Builders of assembly and packing machines need to turn parts over, swing short arms and work gates through a quarter turn and back, all day, with only compressed air at hand. They need a pneumatic rotary vane actuator that bolts straight into the machine and has a usable shaft at both ends.

The buyer makes pneumatic components on its own lines and tooling, and wants a 180 degree version from the same housing tooling later. This is a mid-priced catalogue product: cost matters, but not ahead of leakage. The maker has, or regularly buys in, machining, grinding, sheet-metal work, casting, forging, extrusion, sintering, plastics and rubber moulding, heat treatment, plating and painting, besides catalogue parts.

| Need | Target or limit |
|---|---|
| Volume | 10,000 a year |
| Swing | 90°, +4/0 |
| Torque | 10.5 N m at 0.5 MPa, 22.5 N m at 1.0 MPa |
| Top speed, unloaded | 900°/s |
| Energy caught at each end of stroke | 0.12 J |
| Shaft load at rest | 390 N across at mid-key, 340 N along |
| Air | filtered, unlubricated, 0.15 to 1.0 MPa; proof 1.5 MPa |
| Surroundings | 5 to 60 °C |
| Size, with shaft | 110 x 95 x 165 mm at most |
| Mass | 1.5 kg at most |
| Drive end | 15 g6, 45 mm beyond the mounting face; key 5 x 5 x 25, 17 mm over shaft and key |
| Other end | 12 mm square, 14 long, ending 21 mm beyond its face |
| Mounting, both faces | pilot 28 h9 x 3; six M8 on a 60 mm circle |
| Mounting through the body | four M8 screws on 83 x 39 mm |
| Air connections | two R 1/8 male fittings, on one side |

The designer's answer:

## What the torque asks of the chamber

Air on one vane gives pressure x length x (bore² − hub²) / 8. Greased seals take an estimated 1.3 N m, plus 0.8 N m per MPa. For 22.5 N m at 1.0 MPa the air must therefore give 24.6 N m. A 72 mm bore, 30 mm hub and 46 mm length do this: 1.0 x 46 x (72² − 30²) / 8 = 24.6 N m. At 0.5 MPa 10.6 N m is left, and at 0.15 MPa 2.3 N m.

The customer's mounting screws limit the bore. Their 9 mm holes come within 41.4 mm of the axis, and the joint between the housing halves needs room inside them.

| Choice | Taken | Alternative | Why it loses |
|---|---|---|---|
| Vanes | one, 46 mm long | two, 23 mm long | each vane has less than half a turn, so there is no 180° version; a second divider and packing |
| Chamber | 72 x 46 mm | 80 x 36 mm | with the same 3.5 mm spigot wall, the register reaches 43.5 mm radius and cuts the mounting holes |
| | | 64 x 62 mm | the actuator grows to 162 of the 165 mm allowed, with longer seals |
| Housing | two cups | tube and two covers | a third large piece and a second joint to seal |
| Divider | loose | cast into the housing | the bore could not be turned |
| Vane | one piece with the shaft | bolted on | a joint that must take every stop blow without play |

## A joint across the sealing bore

Two cups put their joint where the vane's lips run. Half A has a 78.95 mm spigot in half B's 79 mm recess, which keeps the bores in line. The spigot is 2.5 mm high and the recess 2.47 mm deep, so the nose seats first and closes the bore. A 0.03 mm gap stays between the lugs until the bolts draw them together. A 76 x 1.5 O-ring sits outside the nose in a 1.15 mm high rebate, squeezed 23%.

At proof pressure the halves are pushed apart by 1.5 x π/4 x (79² − 28²) = 6.4 kN. Four M6 bolts at 5 N m clamp with about 4 x 5 / (0.2 x 0.006) = 16.7 kN.

## Shaft, bearings and the air's side push

The vane drives the shaft directly, without gears. The air also pushes the shaft sideways: at mid-stroke and 1.0 MPa, 1.0 x (15 + 36) x 46 = 2.35 kN, or 1.17 kN per bearing. The customer's 390 N acts 35 mm outside a bearing, and the bearings are 65 mm apart, so the nearer one takes 390 x 100 / 65 = 600 N. Together that is 1.77 kN at worst. A 6902 bearing (15 x 28 x 7) carries about 2.2 kN at rest.

Each bearing goes in from the chamber side, through a 28.1 mm gland, into a 27.98 mm pocket that grips its outer ring. The shaft's shoulders push outward on the inner rings, so both directions of thrust end on a pocket floor. The 14.99 mm journals slide in by hand, with 0.1 mm end play.

Bending at the bearing is 390 x 35 / 331 mm³ = 41 MPa. The key carries 22.5 N m / 7.5 mm = 3 kN, which is 75 MPa on its 20 x 2 mm flank in the coupling. The stop blow below asks more: about 78 − 22.5 = 56 N m of it comes from the load through the key, or 185 MPa. Key, coupling and the keyway's fatigue must be worked out for this before release.

## Keeping two rooms apart

The vane's rubber has two lips, one towards each room. They are squeezed 0.25 mm in the bore and 0.35 mm on the floors, where they must follow the end play. A collar at each end of the hub presses on the floor too; without it air would pass round the hub from room to room.

The divider carries a packing in a groove right round it, against hub, floors and bore. O-rings on the hub's 28 mm lands seal only to the outside.

## Stopping the vane

A rubber bumper on each face of the vane meets a loose plastic stop block. Loose blocks let the same housing serve another swing. The bumper's face, 286 mm² inside its rounded edge, takes 22.5 N m / 23 mm = 980 N, or 3.4 MPa.

The 0.12 J blow at 1.0 MPa is estimated at 3.4 kN. It makes 3.4 kN x 23 mm = 78 N m, which passes through the block into the divider and by two spigots into the floors. Two M5 lock bolts hold the divider against the bore.

The stops lie 91.5° apart, so that moulding scatter does not bring the swing under 90°. The energy limit allows 0.0022 kg m² in a 0.3 s stroke that ends at twice its mean speed. Larger loads need shock absorbers on the machine.

## Pieces at 10,000 a year

This volume pays for dies and moulds.

| Piece | Material | Process | What it asks of the shape |
|---|---|---|---|
| Half A, half B | aluminium A380 | die-cast, turned, drilled, tapped, painted | 1° outside draft, 3° in the coring; fits masked |
| Vane shaft | steel C45 | forged, turned, milled, ground | 7° draft on the vane; run-outs at the shoulders |
| Vane seal | nitrile | vulcanised onto the shaft | mould parts between the lips |
| Divider | aluminium A380 | die-cast, milled, tapped | upright grooves cast, end grooves cut |
| Divider packing | nitrile | compression moulded | parted away from the sealing band |
| Stop block, 2 | PA6-GF30 | injection moulded | slots open towards the bore |
| Holding rubber, 4 | nitrile | die-cut from sheet | flat disc |

Bearings, O-rings, bolts, spring washers, sealing washers and key are bought.

## Air in and out

There are no cables. Both ports are on one pad, one in each half, 15 mm apart across it and 21 mm along the shaft. Their parallel Rp 1/8 threads take R 1/8 fittings. Each ends in a 3.5 mm orifice beside the divider, on its own side of the packing. The air then passes between the stop block's ribs, along the bore, to the vane.

## Assembly and service

1. Press the bearings into the halves and lay in the shaft O-rings.
2. Lower the shaft, with its seal, into half B.
3. Add the divider with its packing, then the stop blocks with their holding rubbers in grease.
4. Lay on the body O-ring, lower half A and tighten the body bolts crosswise.
5. Fit the lock bolts with their sealing washers, then the key.

For service the key and the lock bolts come out first, then the body bolts. The halves part by hand, because the journals slide in their bearings. A worn vane seal means a new shaft, since the rubber is bonded.

## Check against the brief

| Target | Verdict |
|---|---|
| Volume | suits the tooling; not costed |
| Swing 90° +4/0 | to be tested: 91.5° between free stops, up to about 1° more under pressure, less when the nylon is damp, ±1.3° moulding scatter; little room at either limit |
| 180° version | room is there; needs its own stop blocks |
| Torque | to be tested: 10.6 and 22.5 N m calculated, with no margin at 1.0 MPa; measure the seals' drag before tooling, as each 0.5 N m more needs a 1 mm longer chamber |
| 900°/s | to be tested |
| 0.12 J | to be tested, once spigots and key are settled |
| Shaft loads | met: 1.77 of 2.2 kN on the worse bearing, air included; with 340 N along, 0.6 x 1.77 + 0.5 x 0.34 = 1.23 kN, which is less |
| 0.15 MPa start, 1.5 MPa proof | to be tested: 2.3 N m left at the low end; clamping is 2.6 times the parting force |
| Dry air, 5 to 60 °C, all-day duty | to be tested for leakage and seal life |
| Size | met: 98 x 82 x 146 of 110 x 95 x 165 mm |
| Mass | met: 1.36 of 1.5 kg |
| Shaft ends, mountings, ports | met: 15 g6 x 45 mm, 17 mm over key; 12 mm square x 14, 21 mm out; pilots 28 h9 x 3, six M8 on 60 mm; holes on 83 x 39 mm; two Rp 1/8 |
| Mid-range cost | not costed |

Besides the key, three weak spots stay open:

- **Divider spigots:** they touch their sockets over only 1.05 mm of full height. The stop blow puts 78 N m / 25 mm / 2 = 1.6 kN on each, about 150 MPa, before friction and the air's opposing push are counted. A380 yields at about 160 MPa, so the spigots and sockets must grow deeper, unless a sum with friction and air shows clearly less. The life test must watch this seat.
- **Half B's recess:** its wall is only 1.5 mm thick at the flat sides, and 1.3 mm towards the cored holes beside the lugs. Its stress at proof pressure is still to be worked out.
- **Swing:** it depends on moulded plastic and rubber, and can't be adjusted. Scatter alone can leave 91.5 − 1.3 = 90.2°; work out the damp blocks' swelling before the moulds are cut. If it takes more than the 0.2° left, the moulding scatter must be narrowed: moving the stop faces alone won't do, as dry blocks under pressure can already reach 91.5 + 1.3 + 1 = 93.8° of the 94° allowed.

design.py (build123d, millimetres) builds the pieces and their assembly, and ends with product, the parts list, where each made piece names the folder of its shop programs. Its other words: bodies: what moves as one, the first standing still; joins: how the copies of a body hold; joints: a tree, each at 0 in the pose drawn; stops: copies that meet at the end of a range; order: each copy with the way it comes from, and how far; show: about six seconds of the product at work; stands: false if it is held, hung or bolted down; mounted: what a wall, door or bench holds; in_place: wound, tied or threaded where it sits; carries: the load of its use; yearly: how many are made in a year; spec: the ratings, loads, sizes and flows of such a product; drives: what moves each axis; tools: tool points with their payload; tolerances: datums, sizes and fits that matter, by piece.

FILE: design.py
import functools
import math

from build123d import *


# Housing and shaft have their origin on the axis, in the middle of the chamber; the ports look along +X.
# Housing, outside
block_w, block_z, lug_r = 82, 26, 7.5
pad_x, pad_half, pad_flank = 49, 28, 10
boss_d, boss_z = 73, 40
pilot_d, pilot_z = 27.97, 43  # ISO 286 28 h9, a pilot for the machine's bracket
joint_z, seam = 1, 0.15  # the joint lies off the middle, toward half A
bolt_xy = block_w / 2 - lug_r
scallop_r, scallop_flare = 7.7, 16
seat_a, seat_b = 15.5, 16.5  # floors of the corner scallops
notch_w, notch_x, notch_z = 19, 40.5, 20
corner_r, edge_r, root_r = 1.5, 0.6, 0.8
wall_draft, core_draft = 1, 3
through_d, through_x, through_y = 9, 41.5, 19.5
mount_thread, mount_pitch, mount_pcd, mount_count = 8, 1.25, 60, 6
mount_depth, mount_core, mount_drilled = 10, 6.8, 12
pocket_in, pocket_out, pocket_w, pocket_flare, pocket_angles = 19, 31.5, 8, 10, (90, 150, 210, 270)
pocket_z, pocket_step_r, pocket_step_z = 29, 26, 26.8  # stepped floors of the boss pockets
blank_d, blank_r, blank_angle = 11, 27.5, 24
port_y, port_z, pad_mouth = 7.5, 10.5, 11.6
port_thread, port_pitch, port_core = 9.728, 0.907, 8.8
port_depth, port_drilled, orifice_d = 7.6, 9, 3.5  # the longest R 1/8 fitting goes 7.4 deep
lock_bore_d = 10.5
lock_bore_depth, lock_clear = 8, 5.5

# Housing, inside
bore_d, chamber_l, floor_r = 72, 46, 1.5
bore_lead, bore_lead_angle = 0.3, 10  # takes the burr off the bore; lips and packing seal across it, and their round corners lead them in
register_d, register_play, spigot_h = 79, 0.05, 2.5  # centres the two bores on each other
joint_nip = 0.03  # the spigot's nose seats first, shuts the bore and sets the O-ring's squeeze; the bolts then draw the lugs together
step_band = 0.012  # plus or minus, on the spigot's height and on the recess's depth; one tool finishes both levels of each
body_ring_id, body_ring_cord, rebate_d, rebate_h = 76, 1.5, 75, 1.15  # O-ring 76 x 1.5, squeezed 23% in a rebate that it fills to 77%
gland_d = 28.1  # the bearing drops through it
ring_cord, ring_z, groove_d, groove_w = 2, 26, 31.5, 2.7  # O-ring 28 x 2 against the outside air, squeezed 12% in a groove that it fills to 67%
bearing_od, bearing_w, bearing_z = 28, 7, 29  # ISO 15 bearing 6902, shielded
pocket_d, journal_d, end_play = 27.98, 14.99, 0.1  # N7 grips the outer ring; the g6 journal slides in by hand and floats by the end play
inner_ring_od, outer_ring_id = 19.2, 19.6
relief_d, relief_h, shaft_hole_d = 21, 0.5, 15.4
dowel_x, dowel_d, dowel_h, dowel_play, socket_h = 25, 10, 1.7, 0.12, 2  # the divider's spigots in the floors
slot_x, slot_w, slot_l, slot_tops = 44, 5.4, 26, (2.8, 16)  # coring in the port pad and the back pad
wall_cores = ((4, 21, 37.3, 17), (4, 26.6, 34.2, 12.5), (4, 34.2, 26.6, 12.5))  # diameter, x, y and top of the coring beside each lug
floor_cores, floor_core_z = ((6, 21, 46), (5, 29.5, 43)), 35  # diameter, radius and angle of the coring in the floor, under the stop blocks
socket_core_d, socket_core_x, socket_core_z = 4.4, 22.3, 35  # and under the divider
body_thread, body_pitch, body_clear, body_bolt_l = 6, 1, 6.6, 30
lock_thread, lock_pitch, lock_bolt_l = 5, 0.8, 16
lead, countersink, drill_point = 0.3, 0.6, 140

# Vane shaft, with vane and key along +X
shaft_d, long_d = 15, journal_d  # ISO 286 g6 for a 15 mm coupling, ground in one with its journal
long_z, short_z, tip_chamfer = -85, 61, 0.6
short_d, square_af, square_l = 14.9, 12, 14  # for a 12 mm spanner; each flat runs out in a 45 degree bevel
key_w, key_l, key_from_tip = 5, 25, 5  # ISO 773 key 5 x 5 x 25
keyway_w, keyway_depth = 4.97, 3  # ISO 773 keyway, P9
centre_d, centre_angle = 3, 60  # centre holes
hub_d, hub_z, hub_lead, hub_lead_angle = 30, 28.4, 0.9, 25  # the hub is polished to Ra 0.4 where the packing runs
land_d = 28  # the hub's ground ends, on which the O-rings run
collar_seat_d, collar_z = 26, 24.2  # a groove at each end of the hub, for the vane seal's collars
shoulder_d = 18.6  # bears on the inner ring only
undercut_d, undercut_l, undercut_ramp = 14.7, 1, 1  # run-out for the wheel at each shoulder
vane_t, vane_r, vane_z, vane_corner = 13, 31, 17.5, 4
tongue_t, tongue_r, tongue_z = 3.6, 33.5, 20.5  # the rim that the rubber is bonded round
forge_draft, forge_r, forge_fillet, forge_stock = 7, 1.5, 2, 1.1
swing = 90
overswing = 1.5  # the stops lie so much further apart, to keep the swing within 90 +4/0

# Rubber
lip_squeeze, squeeze = 0.25, 0.3  # of the vane's lips in the bore; of packing and holding rubbers
float_squeeze = 0.1  # lips and collars press so much further into the floors, to follow the shaft's end play
seal_t, seal_gap, lip_y, lip_w, lip_flat = 7.6, 0.4, 2.2, 2, 0.3
bumper_r, bumper_w, bumper_l, bumper_h = 23, 12, 30, 1.5  # bonded on solid steel; 3 MPa under the full torque
tie_w, tie_h, tie_r = 4, 0.6, 32  # a low web feeds each bumper from the frame
packing_w, track_w, track_depth = 2, 3, 2.3  # the packing and its groove
packing_grip = 0.1  # it is stretched onto the divider
holder_d, holder_t, holder_x, holder_y = 9, 2.5, 8, 23

# Divider and stop blocks
nose_r, wedge_apex, divider_gap = 15.2, 10.5, 0.05  # the flanks lie at 45 degrees
spine_w, flange_w, flange_t = 6.6, 21, 4.6
wing_from, wing_to, wing_x = -14.5, 3, 21.4  # the +Y wing; the other is its turned-over twin
coring_y, coring_z, coring_w, coring_h, coring_x = 7.5, -3, 7.4, 5, 25  # pocket in each wing
divider_part_x, divider_draft, divider_chamfer = 30.2, 2, 1.2
lock_tapped_x, lock_drilled_x, lock_mouth = 24.7, 23.4, 7.6
stop_in, stop_play, stop_end_gap, stop_tip_x = 15.6, 0.05, 0.2, 29.1  # the gap at the hub takes up the moulding's scatter
stop_wall, stop_rib, stop_slots, stop_draft = 3, 4.2, 5, 0.6
channel_r, web_xs, web_t = 33, (-1.5, 5.5, 12.5, 19.5), 3  # air passes outside this radius
anvil_h, anvil_l, anvil_from = 0.8, 34, 15  # the pad that the bumper strikes
holder_pocket_d = 10

# Bought fasteners
body_head, lock_head = (10, 5), (8.5, 4)  # ISO 4762 M6 and M5: head, key
spring_washer = (6.1, 9.9, 1.6)  # DIN 7980 for M6: bore, outside, thickness
split_w, split_angle = 0.8, 20
seal_washer = (5, 10, 1)  # bonded seal 5.7 x 10 x 1 for M5: steel ring and centring lip as one

middle = -long_z
floor_z = chamber_l / 2
key_z = long_z + key_from_tip + key_l / 2
stroke = swing + overswing
vane_angle = 180 + stroke / 2  # at the stop that port A drives it to
anvil_angle = 90 - stroke / 2
face_b = joint_nip - joint_z  # half B's joint face, in its own frame
stop_offset = vane_t / 2 + bumper_h
stop_z = floor_z - stop_end_gap
stop_pitch = (2 * stop_z - stop_rib) / stop_slots
holder_z = floor_z + squeeze - holder_t
divider_z = floor_z - divider_gap
detour_r = (dowel_d + track_w) / 2  # the packing passes round each spigot
journal_z = bearing_z + bearing_w + relief_h
shoulder_z = bearing_z - end_play / 2
lock_seat_x = pad_x - lock_bore_depth
UP = (Align.CENTER, Align.CENTER, Align.MIN)
DOWN = (Align.CENTER, Align.CENTER, Align.MAX)


def tan(degrees):
    return math.tan(math.radians(degrees))


def around(r, degrees):
    return Vector(r, 0).rotate(Axis.Z, degrees)


def corners(x, y):
    return [(x, y), (-x, y), (-x, -y), (x, -y)]


def fourfold(quarter):
    """A closed outline from the corners of its first quadrant."""
    upper = [*quarter, *((-x, y) for x, y in reversed(quarter))]
    return [*upper, *((-x, -y) for x, y in upper)]


def inward(x, y, z):
    """A plane square to the ports, with its normal toward the shaft."""
    return Plane((x, y, z), x_dir=(0, 1, 0), z_dir=(-1, 0, 0))


def downward(z):
    return Plane((0, 0, z), x_dir=(1, 0, 0), z_dir=(0, 0, -1))


def turned(profile):
    """A solid of revolution about Z, from its (radius, height) corners."""
    with BuildPart() as solid:
        with BuildSketch(Plane.XZ):
            Polygon(*profile, align=None)
        revolve(axis=Axis.Z)
    return solid.part


def drafted(outline, plane, height, angle, both=False, rim_r=0):
    """An outline raised from a plane, its walls leaning in by the angle and its rim rounded."""
    with BuildPart() as solid:
        with BuildSketch():
            add(outline)
        extrude(amount=height)
        draft([f for f in solid.faces() if abs(f.normal_at().Z) < 0.5], Plane.XY, angle)
        if rim_r:
            fillet(solid.edges().group_by(Axis.Z)[-1], rim_r)
        if both:
            mirror(about=Plane.XY)
    return plane * solid.part


def cored_hole(d, depth, angle=core_draft):
    """A blind hole along +Z, as a drafted pin with a rounded tip leaves it."""
    with BuildPart() as pin:
        Cone(d / 2, d / 2 - depth * tan(angle), depth, align=UP)
        fillet(pin.edges().group_by(Axis.Z)[-1], edge_r)
    return pin.part


def tapped_hole(d, depth, core, core_depth, mouth):
    """A blind hole along +Z: countersink, thread, core and drill point."""
    return turned([(0, 0), (mouth / 2, 0), (d / 2, (mouth - d) / 2), (d / 2, depth), (core / 2, depth), (core / 2, core_depth),
                   (0, core_depth + core / 2 / tan(drill_point / 2))])


def block_outline(scallops=False, notches=False):
    """The block seen along the shaft: four lugs and two pads; higher up, scallops and notches are let in."""
    root = (bolt_xy, pad_half + (pad_x - bolt_xy) * tan(pad_flank))
    with BuildSketch() as outline:
        if scallops:
            touch = Vector(bolt_xy, bolt_xy) + around(scallop_r, 180 + scallop_flare)
            mouth = touch.X - (block_w / 2 - touch.Y) * tan(scallop_flare)
            Polygon(*fourfold([(pad_x, pad_half), root, (touch.X, touch.Y), (mouth, block_w / 2)]), align=None)
            with Locations(*corners(bolt_xy, bolt_xy)):
                Circle(scallop_r, mode=Mode.SUBTRACT)
        else:
            RectangleRounded(block_w, block_w, lug_r)
            Polygon(*fourfold([(pad_x, pad_half), root]), align=None)
        if notches:
            with PolarLocations(pad_x, 2):
                Trapezoid(notch_w, pad_x - notch_x, 90 - pad_flank, rotation=90, align=(Align.CENTER, Align.MIN), mode=Mode.SUBTRACT)
        smooth = lambda v: math.hypot(abs(v.X) - bolt_xy, abs(v.Y) - bolt_xy) < scallop_r + 0.01 and (abs(v.Y) > root[1] or not scallops)
        fillet([v for v in outline.vertices() if not smooth(v)], corner_r)
    return outline.sketch


def boss_pocket(outer_r):
    """A curved pocket on +X, between flanks that flare from their width at the axis."""
    near, far = pocket_w / 2, pocket_w / 2 + boss_d * tan(pocket_flare)
    with BuildSketch() as pocket:
        Polygon((0, -near), (boss_d, -far), (boss_d, far), (0, near), align=None)
        Circle(outer_r, mode=Mode.INTERSECT)
        Circle(pocket_in, mode=Mode.SUBTRACT)
        fillet(pocket.vertices(), corner_r)
    return pocket.sketch


@functools.cache
def half_outside(face_z, seat_z):
    """A half before any bore: the block, drafted from the joint face, the turned boss, and the cored pockets."""
    joint = Plane.XY.offset(face_z)
    with BuildPart() as half:
        add(drafted(block_outline(scallops=True, notches=True), joint, block_z - face_z, wall_draft, rim_r=edge_r))
        add(drafted(block_outline(scallops=True), joint, notch_z - face_z, wall_draft))
        add(drafted(block_outline(), joint, seat_z - face_z, wall_draft))
        with BuildPart(Plane.XY.offset(block_z)) as boss:
            Cylinder(boss_d / 2, boss_z - block_z, align=UP)
            fillet(boss.edges().group_by(Axis.Z)[-1], edge_r)
        fillet([e for e in half.edges().filter_by(GeomType.CIRCLE) if abs(e.radius - boss_d / 2) < 0.01 and abs(e.center().Z - block_z) < 0.01], root_r)
        for outer_r, bottom in ((pocket_out, pocket_z), (pocket_step_r, pocket_step_z)):
            pocket = drafted(boss_pocket(outer_r), downward(boss_z), boss_z - bottom, core_draft, rim_r=edge_r)
            with Locations(*(Rot(0, 0, angle) for angle in pocket_angles)):
                add(pocket, mode=Mode.SUBTRACT)
        with Locations(downward(boss_z)), Locations(around(blank_r, blank_angle), around(blank_r, -blank_angle)):
            add(cored_hole(blank_d, boss_z - pocket_z), mode=Mode.SUBTRACT)
        with BuildSketch(mode=Mode.PRIVATE) as slot:
            with Locations((slot_x, 0)):
                SlotOverall(slot_l, slot_w, rotation=90)
        for angle, top in zip((0, 180), slot_tops):
            add(drafted(slot.sketch, joint, top - face_z, core_draft, rim_r=edge_r), rotation=(0, 0, angle), mode=Mode.SUBTRACT)
        for d, x, y, top in wall_cores:
            with Locations(joint), Locations(*corners(x, y)):
                add(cored_hole(d, top - face_z), mode=Mode.SUBTRACT)
        with Locations((0, 0, floor_z - 1)):
            for d, r, angle in floor_cores:
                with Locations(around(r, angle), around(r, -angle)):
                    add(cored_hole(d, floor_core_z - floor_z + 1), mode=Mode.SUBTRACT)
            with Locations((socket_core_x, 0)):
                add(cored_hole(socket_core_d, socket_core_z - floor_z + 1), mode=Mode.SUBTRACT)
    return half.part


def gland_profile():
    """From the chamber's floor outward: gland, bearing pocket, relief for the inner ring, and shaft hole."""
    seat = bearing_z + bearing_w
    return [(gland_d / 2 + lead, floor_z), (gland_d / 2, floor_z + lead), (gland_d / 2, bearing_z - 2 * lead), (pocket_d / 2, bearing_z - lead),
            (pocket_d / 2, seat), (relief_d / 2, seat), (relief_d / 2, journal_z), (shaft_hole_d / 2 + lead, journal_z),
            (shaft_hole_d / 2, journal_z + lead), (shaft_hole_d / 2, pilot_z)]


@functools.cache
def machined_half(face_z, seat_z):
    """All that the two halves share; the boss is up, the port on +Y and the lock bolt on -Y."""
    with BuildPart() as half:
        add(half_outside(face_z, seat_z))
        chamfer(half.faces().sort_by(Axis.Z)[0].outer_wire().edges(), seam)
        add(turned([(0, boss_z), (pilot_d / 2, boss_z), (pilot_d / 2, pilot_z - lead), (pilot_d / 2 - lead, pilot_z), (0, pilot_z)]))
        with BuildSketch(Plane.XZ) as room:
            Polygon((0, face_z), (bore_d / 2, face_z), (bore_d / 2, floor_z), *gland_profile(), (0, pilot_z), align=None)
            fillet(room.vertices().group_by(Axis.X)[-1].sort_by(Axis.Y)[-1], floor_r)
            with Locations((groove_d / 4, ring_z)):
                Rectangle(groove_d / 2, groove_w)
        revolve(axis=Axis.Z, mode=Mode.SUBTRACT)
        with Locations((dowel_x, 0, floor_z)):
            add(turned([(0, 0), (dowel_d / 2 + lead, 0), (dowel_d / 2, lead), (dowel_d / 2, socket_h), (0, socket_h)]), mode=Mode.SUBTRACT)
        with Locations(downward(boss_z)), PolarLocations(mount_pcd / 2, mount_count):
            add(tapped_hole(mount_thread, mount_depth, mount_core, mount_drilled, mount_thread + countersink), mode=Mode.SUBTRACT)
        with Locations(*corners(through_x, through_y)):
            Hole(through_d / 2)
        with Locations(inward(pad_x, port_y, port_z)):
            add(tapped_hole(port_thread, port_depth, port_core, port_drilled, pad_mouth), mode=Mode.SUBTRACT)
            Cylinder(orifice_d / 2, pad_x - dowel_x, align=UP, mode=Mode.SUBTRACT)
        with Locations(inward(pad_x, -port_y, port_z)):
            Cone(pad_mouth / 2, lock_bore_d / 2, (pad_mouth - lock_bore_d) / 2, align=UP, mode=Mode.SUBTRACT)
            Cylinder(lock_bore_d / 2, lock_bore_depth, align=UP, mode=Mode.SUBTRACT)
            Cylinder(lock_clear / 2, pad_x - dowel_x, align=UP, mode=Mode.SUBTRACT)
    return half.part


def bore_mouth(z):
    """The chamber's lead-in, from the face at z inward."""
    return [(bore_d / 2 + bore_lead * tan(bore_lead_angle), z), (bore_d / 2, z + bore_lead)]


def spigot_profile():
    """Half A's spigot from the bore outward, with the rebate for the body O-ring."""
    end, r = joint_z - spigot_h, (register_d - register_play) / 2
    return [*reversed(bore_mouth(end)), (rebate_d / 2, end), (rebate_d / 2, end + rebate_h), (r - lead, end + rebate_h), (r, end + rebate_h + lead), (r, joint_z)]


def recess_profile():
    """Half B's recess for that spigot, from the joint face inward."""
    r, bottom = register_d / 2, spigot_h - joint_z
    return [(r + lead, face_b), (r, face_b + lead), (r, bottom), *bore_mouth(bottom)]


def make_half_a():
    with BuildPart() as half:
        add(machined_half(joint_z, seat_a))
        add(turned([*spigot_profile(), (bore_d / 2, joint_z)]))
        with Locations(*corners(bolt_xy, bolt_xy)):
            Hole(body_clear / 2)
    return half.part


def make_half_b():
    with BuildPart() as half:
        add(machined_half(face_b, seat_b))
        add(turned([*recess_profile(), (bore_d / 2, face_b)]), mode=Mode.SUBTRACT)
        with Locations(downward(face_b)), Locations(*corners(bolt_xy, bolt_xy)):
            CounterSinkHole(body_thread / 2, (body_thread + countersink) / 2, counter_sink_angle=90)
    return half.part


@functools.cache
def hub_and_vane():
    """The middle of the forging: the hub, the vane's drafted slab, and its rim with stock on the edges."""
    with BuildPart() as forging:
        with BuildSketch(mode=Mode.PRIVATE) as slab:
            RectangleRounded(vane_r, 2 * vane_z, vane_corner, align=(Align.MIN, Align.CENTER))
        add(drafted(slab.sketch, Plane.XZ, vane_t / 2, forge_draft, both=True, rim_r=forge_r))
        with BuildSketch(mode=Mode.PRIVATE) as rim:
            RectangleRounded(2 * (tongue_r + forge_stock), 2 * (tongue_z + forge_stock), forge_fillet)
        add(drafted(rim.sketch, Plane.XZ, tongue_t / 2, forge_draft, both=True))
        sides = [f for f in forging.faces().filter_by(Plane.XZ) if f.inner_wires()]
        fillet([e for f in sides for e in f.inner_wires()[0].edges()], forge_fillet)
        split(bisect_by=Plane.YZ.offset(hub_d / 4))
        Cylinder(hub_d / 2, 2 * (tongue_z + forge_stock), rotation=(0, 0, 180))
    return forging.part


def shaft_end_profile(tip_z, end_d):
    """One end of the shaft from the vane outward, as heights above the middle: groove, land, lead-in, shoulder, undercut, journal, tip."""
    r, neck = land_d / 2, bearing_z + undercut_l
    step = [(journal_d / 2, journal_z), (end_d / 2, journal_z + lead)] if end_d < journal_d else []
    return [(collar_seat_d / 2, tongue_z), (collar_seat_d / 2, collar_z), (r, collar_z), (r, hub_z - hub_lead), (r - hub_lead * tan(hub_lead_angle), hub_z),
            (shoulder_d / 2, hub_z), (shoulder_d / 2, shoulder_z), (undercut_d / 2, shoulder_z), (undercut_d / 2, neck), (journal_d / 2, neck + undercut_ramp),
            *step, (end_d / 2, tip_z - tip_chamfer), (end_d / 2 - tip_chamfer, tip_z)]


@functools.cache
def plain_shaft():
    """The shaft as turned, with its vane."""
    with BuildPart() as shaft:
        add(hub_and_vane())
        Cylinder(tongue_r, 2 * tongue_z, rotation=(0, 0, 180), mode=Mode.INTERSECT)
        for way, tip_z, end_d in ((1, short_z, short_d), (-1, -long_z, long_d)):
            add(turned([(r, way * z) for r, z in [(0, tongue_z), *shaft_end_profile(tip_z, end_d), (0, tip_z)]]))
    return shaft.part


@functools.cache
def make_vane_shaft():
    with BuildPart() as shaft:
        add(plain_shaft())
        with BuildSketch(Plane.YZ.offset(shaft_d / 2 - keyway_depth)):
            with Locations((0, key_z)):
                SlotOverall(key_l, keyway_w, rotation=90)
        extrude(amount=key_w, mode=Mode.SUBTRACT)
        flat, root, out = square_af / 2, short_z - square_l, shaft_d - square_af
        for angle in range(0, 360, 90):
            with BuildSketch(Plane.XZ.rotated((0, 0, angle))):
                Polygon((flat, root), (flat + out, root - out), (flat + out, short_z), (flat, short_z), align=None)
            extrude(amount=shaft_d, both=True, mode=Mode.SUBTRACT)
        with Locations(downward(short_z), Plane.XY.offset(long_z)):
            Cone(centre_d / 2, 0, centre_d / 2 / tan(centre_angle / 2), align=UP, mode=Mode.SUBTRACT)
    return shaft.part


def chamber_section(grow, ends=0):
    """Half the chamber in a plane through the axis, grown by so much all round, and by so much more toward the floors."""
    with BuildSketch() as section:
        Rectangle(bore_d / 2 + grow, chamber_l + 2 * (grow + ends), align=(Align.MIN, Align.CENTER))
        fillet(section.vertices().group_by(Axis.X)[-1], floor_r + grow)
    return section.sketch


@functools.cache
def vane_rubber():
    """The room in the mould: the frame round the vane, its two lips, the bumpers, and a collar round each end of the hub.
    The lips run into the collars, which press on the floors and carry the packing's corners, so no air passes round the hub."""
    with BuildPart() as rubber:
        with BuildSketch(Plane.XZ):
            add(chamber_section(-seal_gap))
        extrude(amount=seal_t / 2, both=True)
        for y in (lip_y, -lip_y):
            with BuildPart() as lip:
                with BuildSketch(Plane.XZ.offset(y)):
                    add(chamber_section(lip_squeeze, float_squeeze))
                extrude(amount=lip_w / 2, both=True)
                chamfer(lip.edges().filter_by(Plane.XZ), (lip_w - lip_flat) / 2)
        with BuildSketch(Plane.XZ):
            with Locations((bumper_r, 0)):
                SlotOverall(bumper_l, bumper_w, rotation=90)
        extrude(amount=stop_offset, both=True)
        sides = rubber.faces().sort_by(Axis.Y)
        fillet(sides[0].edges() + sides[-1].edges(), edge_r)
        with Locations((bumper_r, 0, 0)):
            Box(tie_r - bumper_r, vane_t + 2 * tie_h, tie_w, align=(Align.MIN, Align.CENTER, Align.CENTER))
        face = floor_z + lip_squeeze + float_squeeze
        collar = [(0, tongue_z), (hub_d / 2, tongue_z), (hub_d / 2, face), (land_d / 2, face), (land_d / 2, collar_z), (0, collar_z)]
        for way in (1, -1):
            add(turned([(r, way * z) for r, z in collar]))
    return rubber.part


def make_vane_seal():
    with BuildPart() as seal:
        add(vane_rubber())
        add(make_vane_shaft(), mode=Mode.SUBTRACT)
    return seal.part


def track(width):
    """The packing's way over an end of the divider: out from the hub, round the spigot, and on to the bore."""
    with BuildSketch() as way:
        with Locations((dowel_x, 0)):
            Circle(detour_r + width / 2)
            Circle(detour_r - width / 2, mode=Mode.SUBTRACT)
            Rectangle(bore_d, bore_d, align=(Align.CENTER, Align.MAX), mode=Mode.SUBTRACT)
            with PolarLocations(2 * detour_r, 2):
                SlotCenterToCenter(2 * detour_r, width)
    return way.sketch


def cast_groove():
    """The section of the packing's groove along the hub and the bore, with draft and round corners."""
    half, flare = track_w / 2, track_depth * tan(core_draft)
    with BuildSketch() as groove:
        Polygon((-track_depth, flare - half), (0, -half), (track_depth, flare - half), (track_depth, half - flare), (0, half), (-track_depth, half - flare), align=None)
        fillet([v for v in groove.vertices() if v.X], (track_w - packing_w) / 2)
    return groove.sketch


@functools.cache
def divider_casting(top):
    """Spine, end flanges and two wings, drafted both ways from the wings' tips and cut to the wedge; its ends lie at +-top."""
    with BuildPart() as casting:
        for wings, reach in ((False, wedge_apex), (True, wing_x)):
            with BuildSketch(mode=Mode.PRIVATE) as ribs:
                Rectangle(spine_w, 2 * boss_z)
                with PolarLocations(0, 2):
                    with Locations((0, divider_z - flange_t)):
                        Rectangle(flange_w, boss_z - divider_z + flange_t, align=(Align.CENTER, Align.MIN))
                    if wings:
                        with Locations((0, wing_from)):
                            Rectangle(bore_d / 2, wing_to - wing_from, align=(Align.MIN, Align.MIN))
                fillet([v for v in ribs.vertices() if abs(v.X) < flange_w and abs(v.Y) < divider_z], corner_r)
            add(drafted(ribs.sketch, Plane.YZ.offset(divider_part_x), divider_part_x - reach, divider_draft, both=True))
        with BuildSketch():
            Polygon((wedge_apex, 0), (wedge_apex + bore_d, -bore_d), (wedge_apex + bore_d, bore_d), align=None)
            Circle(bore_d / 2, mode=Mode.INTERSECT)
            Circle(nose_r, mode=Mode.SUBTRACT)
            with Locations((hub_d / 2, 0), (bore_d / 2, 0)):
                add(cast_groove(), mode=Mode.SUBTRACT)
        extrude(amount=top, both=True, mode=Mode.INTERSECT)
        with BuildSketch(mode=Mode.PRIVATE) as pocket:
            RectangleRounded(coring_w, coring_h, corner_r)
        for way in (1, -1):
            add(drafted(pocket.sketch, inward(bore_d / 2, way * coring_y, way * coring_z), bore_d / 2 - coring_x, core_draft, rim_r=edge_r), mode=Mode.SUBTRACT)
    return casting.part


def make_divider():
    with BuildPart() as divider:
        add(divider_casting(divider_z))
        r, c = bore_d / 2, divider_chamfer
        for way in (1, -1):
            add(turned([(r + c, way * (divider_z - 2 * c)), (r + c, way * (divider_z + c)), (r - 2 * c, way * (divider_z + c))]), mode=Mode.SUBTRACT)
            with BuildSketch(Plane.XY.offset(way * (floor_z - track_depth))):
                add(track(track_w))
            extrude(amount=way * track_depth, mode=Mode.SUBTRACT)
            spigot, end = (dowel_d - dowel_play) / 2, divider_z + dowel_h
            with Locations((dowel_x, 0, 0)):
                add(turned([(x, way * z) for x, z in [(0, divider_z), (spigot, divider_z), (spigot, end - lead), (spigot - lead, end), (0, end)]]))
            with Locations(inward(r, -way * port_y, way * port_z)):
                add(tapped_hole(lock_thread, r - lock_tapped_x, lock_thread - lock_pitch, r - lock_drilled_x, lock_mouth), mode=Mode.SUBTRACT)
    return divider.part


def make_divider_packing():
    with BuildPart() as packing:
        with BuildSketch(Plane.XZ):
            add(chamber_section(squeeze))
            Rectangle(hub_d / 2 - squeeze, 2 * boss_z, align=(Align.MIN, Align.CENTER), mode=Mode.SUBTRACT)
            with Locations(((hub_d + bore_d) / 4, 0)):
                inset = track_depth + packing_grip
                Rectangle((bore_d - hub_d) / 2 - 2 * inset, chamber_l - 2 * inset, mode=Mode.SUBTRACT)
        extrude(amount=bore_d / 2, both=True)
        with BuildSketch():
            add(track(packing_w))
        extrude(amount=boss_z, both=True, mode=Mode.INTERSECT)
    return packing.part


def stop_plan(inset, face):
    """The +Y block seen along the shaft, between the divider's flank and a face that lies so far from the vane's middle plane."""
    flank = wedge_apex * math.cos(math.radians(swing / 2)) - divider_gap - inset
    with BuildSketch() as plan:
        with Locations(Rot(0, 0, swing / 2) * Pos(face + inset, -flank)):
            Rectangle(bore_d, bore_d, align=(Align.MIN, Align.MIN))
        Circle(stop_in + inset, mode=Mode.SUBTRACT)
    return plan.sketch


def stop_barrel():
    """The chamber, less the play that a block has in it; the tip beside the divider is blunt."""
    r, c = bore_d / 2 - stop_play, divider_chamfer
    with BuildPart() as barrel:
        add(turned([(0, -stop_z), (r - c, -stop_z), (r, c - stop_z), (r, stop_z - c), (r - c, stop_z), (0, stop_z)]))
        split(bisect_by=Plane.YZ.offset(stop_tip_x), keep=Keep.BOTTOM)
    return barrel.part


def holder_pocket(way):
    r, flare = holder_pocket_d / 2, (stop_z - holder_z) * tan(core_draft)
    return Pos(holder_x, holder_y) * turned([(0, way * holder_z), (r - flare, way * holder_z), (r, way * stop_z), (0, way * stop_z)])


@functools.cache
def stop_envelope():
    """The block before it is cored."""
    with BuildPart() as block:
        with BuildSketch():
            add(stop_plan(0, stop_offset + anvil_h))
        extrude(amount=stop_z, both=True)
        face = Plane(around(stop_offset + anvil_h, anvil_angle), x_dir=around(1, 90 + anvil_angle), z_dir=around(-1, anvil_angle))
        with BuildSketch(face):
            with Locations((anvil_from, 0)):
                Rectangle(bore_d / 2, anvil_l, align=(Align.MIN, Align.CENTER))
        extrude(amount=anvil_h, taper=swing / 2 + core_draft)
        add(stop_barrel(), mode=Mode.INTERSECT)
    return block.part


@functools.cache
def stop_coring():
    """The slots between the ribs, drawn along +Y; they run through at the bore, to pass the air."""
    slot = stop_pitch - stop_rib
    r, lean = bore_d / 2, bore_d / 2 * tan(stop_draft)
    with BuildPart() as coring:
        with BuildSketch() as pockets:
            add(stop_plan(stop_wall, stop_offset + anvil_h))
            with Locations(*((x, 0) for x in web_xs)):
                Polygon((-web_t / 2 - lean, 0), (web_t / 2 + lean, 0), (web_t / 2, r), (-web_t / 2, r), align=None, mode=Mode.SUBTRACT)
            with BuildSketch():
                Circle(pad_x)
                Circle(channel_r, mode=Mode.SUBTRACT)
        extrude(amount=stop_z, both=True)
        with BuildSketch(Plane.YZ):
            with GridLocations(0, stop_pitch, 1, stop_slots):
                Polygon((0, lean - slot / 2), (r, -slot / 2), (r, slot / 2), (0, slot / 2 - lean), align=None)
        extrude(amount=r, both=True, mode=Mode.INTERSECT)
    return coring.part


def make_stop_block():
    with BuildPart() as block:
        add(stop_envelope())
        add(stop_coring(), mode=Mode.SUBTRACT)
        for way in (1, -1):
            add(holder_pocket(way), mode=Mode.SUBTRACT)
    return block.part


def make_holding_rubber():
    with BuildPart() as disc:
        Cylinder(holder_d / 2, holder_t, align=UP)
    return disc.part


def ring(bore, outside, width, chamfered=0):
    """A plain ring on z = 0; the rims of one diameter may be chamfered."""
    with BuildPart() as part:
        Cylinder(outside / 2, width, align=UP)
        Hole(bore / 2)
        if chamfered:
            chamfer([e for e in part.edges().filter_by(GeomType.CIRCLE) if abs(2 * e.radius - chamfered) < 0.01], lead)
    return part.part


def o_ring(bore, cord):
    with BuildPart() as part:
        Torus((bore + cord) / 2, cord / 2)
    return part.part


def cap_screw(d, length, head_d, key_af):
    with BuildPart() as screw:
        Cylinder(head_d / 2, d, align=UP)
        Cylinder(d / 2, length, align=DOWN)
        rims = screw.edges().filter_by(GeomType.CIRCLE).sort_by(Axis.Z)
        chamfer([rims[0], rims[-1]], d / 10)
        with BuildSketch(downward(d)):
            RegularPolygon(key_af / 2, 6, major_radius=False)
        extrude(amount=0.55 * d, mode=Mode.SUBTRACT)
    return screw.part


def make_bearing_outer_ring():
    return ring(outer_ring_id, bearing_od, bearing_w, chamfered=bearing_od)


def make_bearing_inner_ring():
    return ring(shaft_d, inner_ring_od, bearing_w, chamfered=shaft_d)


def make_shaft_o_ring():
    return o_ring(land_d, ring_cord)


def make_body_o_ring():
    return o_ring(body_ring_id, body_ring_cord)


def make_body_bolt():
    return cap_screw(body_thread, body_bolt_l, *body_head)


def make_lock_bolt():
    return cap_screw(lock_thread, lock_bolt_l, *lock_head)


def make_sealing_washer():
    return ring(*seal_washer)


def make_spring_washer():
    outside = spring_washer[1]
    with BuildPart() as washer:
        add(ring(*spring_washer))
        Box(outside, split_w, outside, rotation=(split_angle, 0, 0), align=(Align.MIN, Align.CENTER, Align.CENTER), mode=Mode.SUBTRACT)
    return washer.part


def make_key():
    with BuildPart() as key:
        with BuildSketch(Plane.YZ):
            SlotOverall(key_l, key_w, rotation=90)
        extrude(amount=key_w)
        chamfer(key.edges().filter_by(Plane.YZ), lead)
    return key.part


if __name__ == "__main__":
    side_a = Pos(0, 0, middle)
    side_b = side_a * Rot(180, 0, 0)
    sides = (side_a, side_b)
    rotor = side_a * Rot(0, 0, vane_angle)
    lock_seat = Pos(lock_seat_x, -port_y, port_z) * Rot(0, 90, 0)
    outer_ring, inner_ring, shaft_ring = make_bearing_outer_ring(), make_bearing_inner_ring(), make_shaft_o_ring()
    stop_block, holder = make_stop_block(), make_holding_rubber()
    washer, body_bolt, sealing_washer, lock_bolt = make_spring_washer(), make_body_bolt(), make_sealing_washer(), make_lock_bolt()
    bolt_places = corners(bolt_xy, bolt_xy)
    assembly = Compound(children=[
        side_b * make_half_b(),  # Half B-1
        side_a * make_half_a(),  # Half A-1
        rotor * make_vane_shaft(),  # Vane shaft-1
        rotor * make_vane_seal(),  # Vane seal-1
        rotor * Pos(shaft_d / 2 - keyway_depth, 0, key_z) * make_key(),  # Key-1
        side_a * make_divider(),  # Divider-1
        side_a * make_divider_packing(),  # Divider packing-1
        *[side * stop_block for side in sides],  # Stop block
        *[side * Pos(holder_x, holder_y, z) * holder for side in sides for z in (holder_z, -holder_z - holder_t)],  # Holding rubber
        *[side * Pos(0, 0, bearing_z) * outer_ring for side in sides],  # Bearing outer ring
        *[side * Pos(0, 0, bearing_z) * inner_ring for side in sides],  # Bearing inner ring
        *[side * Pos(0, 0, ring_z) * shaft_ring for side in sides],  # Shaft O-ring
        side_a * Pos(0, 0, joint_z - spigot_h + rebate_h / 2) * make_body_o_ring(),  # Body O-ring-1
        *[side_a * Pos(x, y, seat_a) * washer for x, y in bolt_places],  # Spring washer
        *[side_a * Pos(x, y, seat_a + spring_washer[2]) * body_bolt for x, y in bolt_places],  # Body bolt
        *[side * lock_seat * sealing_washer for side in sides],  # Sealing washer
        *[side * lock_seat * Pos(0, 0, seal_washer[2]) * lock_bolt for side in sides],  # Lock bolt
    ])


def copies(name, count):
    return [f"{name}-{k + 1}" for k in range(count)]


def half_steps(half, k, way):
    """A half takes its bearing and shaft O-ring from the chamber's side."""
    return [{"put": [half]},
            {"put": [f"Bearing outer ring-{k}", f"Bearing inner ring-{k}"], "from": [0, 0, way], "travel": 45},
            {"put": [f"Shaft O-ring-{k}"], "from": [0, 0, way], "travel": 35}]


def block_steps(k):
    """Grease keeps the holding rubbers in their pockets until the halves close on them."""
    way = 1 if k == 1 else -1
    return [{"put": [f"Stop block-{k}"]},
            {"put": [f"Holding rubber-{2 * k - 1}"], "from": [0, 0, way], "travel": 10},
            {"put": [f"Holding rubber-{2 * k}"], "from": [0, 0, -way], "travel": 10}]


def bolt_steps(bolt, washer, way, travel):
    """A bolt goes in with its washer already on it."""
    return [{"group": bolt, "steps": [{"put": [bolt]}, {"put": [washer], "from": [-v for v in way], "travel": travel}]},
            {"put": [f"@{bolt}"], "from": way, "travel": travel}]


def torque(megapascals, squeeze_drag=1.3, pressure_drag=0.8):
    """N m at the shaft: the pressure on the vane, less the drag of the greased seals, which rises with the pressure."""
    return round(megapascals * (chamber_l * (bore_d ** 2 - hub_d ** 2) / 8000 - pressure_drag) - squeeze_drag, 1)


def load_inertia(seconds):
    """The most kg m2 that the inner stops may catch, in a stroke of so many seconds that ends at twice its mean speed."""
    return round(2 * stop_energy / (2 * math.radians(swing) / seconds) ** 2, 5)


def air_way(side, open_at, shut_at):
    """From port A (side 1) or B (side -1), past divider and stop block, to the room behind the vane."""
    return {"of": "air", "bar": 10, "in": [pad_x - 2, side * port_y, middle + side * port_z], "out": [-bumper_r, 0, middle],
            "open": {"swing": open_at}, "shut": {"swing": shut_at}, "bore": 2.5}


def joint_step(seat_z, face_z):
    """A half is gauged from where the nose seats, and from its register; its joint face keeps a close distance to that seat."""
    return {"datums": [[0, (bore_d + rebate_d) / 4, seat_z], [0, register_d / 2, (seat_z + face_z) / 2]],
            "features": [{"at": [through_x, pad_half - corner_r, face_z], "place": step_band}]}


axial_load, radial_load, proof_bar = 340, 390, 15  # the shaft's ratings at rest, in N, and the proof pressure
stop_energy, stop_blow = 0.12, 3400  # J that a stroke may bring to the inner stops, and the N that this gives there at 1 MPa
housing_paint = "#9a9694 paint"
product = {
    "name": "Pneumatic rotary vane actuator, size 63, 90 degrees",
    "yearly": 10000,
    "pieces": {
        "Half A": {"folder": "half_a", "material": "aluminium A380", "finish": housing_paint},
        "Half B": {"folder": "half_b", "material": "aluminium A380", "finish": housing_paint},
        "Vane shaft": {"folder": "vane_shaft", "material": "steel C45", "finish": "steel"},
        "Vane seal": {"folder": "vane_seal", "material": "rubber NBR", "finish": "black rubber"},
        "Divider": {"folder": "divider", "material": "aluminium A380", "finish": "aluminium"},
        "Divider packing": {"folder": "divider_packing", "material": "rubber NBR", "finish": "black rubber"},
        "Stop block": {"folder": "stop_block", "material": "PA6-GF30", "finish": "#e6dfc8 plastic"},
        "Holding rubber": {"folder": "holding_rubber", "material": "rubber NBR", "finish": "black rubber"},
        "Bearing outer ring": {"bought": "BEARING 6902"},
        "Bearing inner ring": {"bought": "BEARING 6902"},
        "Shaft O-ring": {"bought": f"ORING {land_d}x{ring_cord}", "material": "rubber NBR"},
        "Body O-ring": {"bought": f"ORING {body_ring_id}x{body_ring_cord}", "material": "rubber NBR"},
        "Body bolt": {"bought": f"ISO4762 M{body_thread}x{body_bolt_l}", "material": "steel", "finish": "chrome"},  # bright plated; 5 N m
        "Lock bolt": {"bought": f"ISO4762 M{lock_thread}x{lock_bolt_l}", "material": "steel", "finish": "chrome"},  # bright plated, with a locking patch; 3 N m
        "Spring washer": {"bought": "split spring washer DIN 7980 for M6", "material": "spring steel", "finish": "zinc steel", "grams": 0.6},
        "Sealing washer": {"bought": "bonded sealing washer for M5, steel and NBR", "material": "steel", "finish": "blackened steel", "grams": 0.5},
        "Key": {"bought": f"parallel key ISO 773 A {key_w} x {key_w} x {key_l}", "material": "steel C45", "finish": "blackened steel", "grams": 4.7},
    },
    "bodies": {
        "housing": ["Half B-1", "Half A-1"],
        "shaft": ["Vane shaft-1", "Vane seal-1", "Key-1", *copies("Bearing inner ring", 2)],
    },
    "joins": [
        ["Vane seal-1", "Vane shaft-1", "overmould"],
        ["Key-1", "Vane shaft-1", "press"],
        ["Bearing outer ring-1", "Half A-1", "press"],
        ["Bearing outer ring-2", "Half B-1", "press"],
    ],
    "joints": [{"name": "swing", "type": "hinge", "on": "housing", "moves": "shaft", "at": [0, 0, middle], "axis": [0, 0, 1], "range": [-stroke, 0]}],  # under pressure the stops give about 1 degree more
    "stops": [{"joint": "swing", "at": 0, "between": ["Vane seal-1", "Stop block-2"]},
              {"joint": "swing", "at": -stroke, "between": ["Vane seal-1", "Stop block-1"]}],
    # The supply is air at 0.15 to 1.0 MPa from the machine's valve; there is nothing electric. Rated at 0.5 MPa, peak at 1.0.
    "drives": [{"joint": "swing", "by": ["Half B-1", "Vane shaft-1"], "rated": torque(0.5), "peak": torque(1.0), "speed": 900, "brake": False}],
    # The payload is the weight that the bearings carry. What the shaft may swing is set by "load_kg_m2" in the spec, and the top speed
    # is the unloaded one; a load of more inertia ends its stroke on the machine's own shock absorbers.
    "tools": [{"on": "Vane shaft-1", "at": [0, 0, middle + key_z], "payload_kg": round(axial_load / 9.81, 1)}],
    "order": [
        *half_steps("Half B-1", 2, 1),
        {"group": "rotor", "steps": [{"put": ["Vane shaft-1"]}, {"put": ["Vane seal-1"], "in_place": "poured"}]},  # vulcanised on in a press mould
        {"put": ["@rotor"], "from": [0, 0, 1], "travel": 95},
        {"group": "divider", "steps": [{"put": ["Divider-1"]}, {"put": ["Divider packing-1"], "from": [0, 1, 0], "travel": 30}]},  # stretched over
        {"put": ["@divider"], "from": [0, 0, 1], "travel": 90},
        {"group": "block 1", "steps": block_steps(1)},
        {"put": ["@block 1"], "from": [0, 0, 1], "travel": 90},
        {"group": "block 2", "steps": block_steps(2)},
        {"put": ["@block 2"], "from": [0, 0, 1], "travel": 90},
        {"put": ["Body O-ring-1"], "from": [0, 0, 1], "travel": 70},
        {"group": "upper half", "steps": half_steps("Half A-1", 1, -1)},
        {"put": ["@upper half"], "from": [0, 0, 1], "travel": 70},
        *[step for k in (1, 3, 2, 4) for step in bolt_steps(f"Body bolt-{k}", f"Spring washer-{k}", [0, 0, 1], 55)],
        *[step for k in (1, 2) for step in bolt_steps(f"Lock bolt-{k}", f"Sealing washer-{k}", [1, 0, 0], 30)],
        {"put": ["Key-1"], "from": list(around(1, vane_angle)), "travel": 15},
    ],
    "show": [{"move": {"swing": -stroke}, "seconds": 1}, {"move": {"swing": 0}, "seconds": 1},
             {"move": {"swing": -stroke}, "seconds": 1}, {"move": {"swing": 0}, "seconds": 1},
             {"move": {"swing": -stroke}, "seconds": 1}, {"move": {"swing": 0}, "seconds": 1}],
    "tolerances": {"Half A": joint_step(joint_z - spigot_h, joint_z), "Half B": joint_step(spigot_h - joint_z, face_b)},
    "stands": False,
    "mounted": ["Half B-1"],
    "carries": [{"on": ["Vane shaft-1"], "newtons": axial_load}],
    "spec": {
        "grams": 1361,
        "size": [98, 82, 146],
        "stop_joules": stop_energy,
        "load_kg_m2": {f"{seconds} s a stroke": load_inertia(seconds) for seconds in (0.1, 0.3, 1)},
        "mates": [["Half A-1", "G1/8"], ["Half B-1", "G1/8"], ["Half B-1", f"PCD {mount_pcd}"]],  # the ports are Rp 1/8, which has the pitch and diameter of G 1/8
        "work": [{"drive": "swing", "by": "fluid", "out": "swing", "travel": swing, "newtons": 10500, "rated": 1000 * torque(0.5)}],
        "loads": [{"on": "Vane shaft-1", "newtons": radial_load, "way": [0, 1, 0], "at": [0, 0, middle + key_z]},
                  {"joint": "swing", "newton_metres": 22.5},
                  {"on": "Stop block-2", "newtons": stop_blow, "way": list(around(1, vane_angle + 90)),
                   "at": list(around(bumper_r, vane_angle) + around(stop_offset, vane_angle + 90) + Vector(0, 0, middle))},
                  {"in": "Half A-1", "bar": proof_bar}, {"in": "Half B-1", "bar": proof_bar}],
        # No valve is built in: open and shut say whether the vane has passed the point opposite the ports
        "flows": [air_way(1, 0, -stroke), air_way(-1, -stroke, 0)],
    },
}
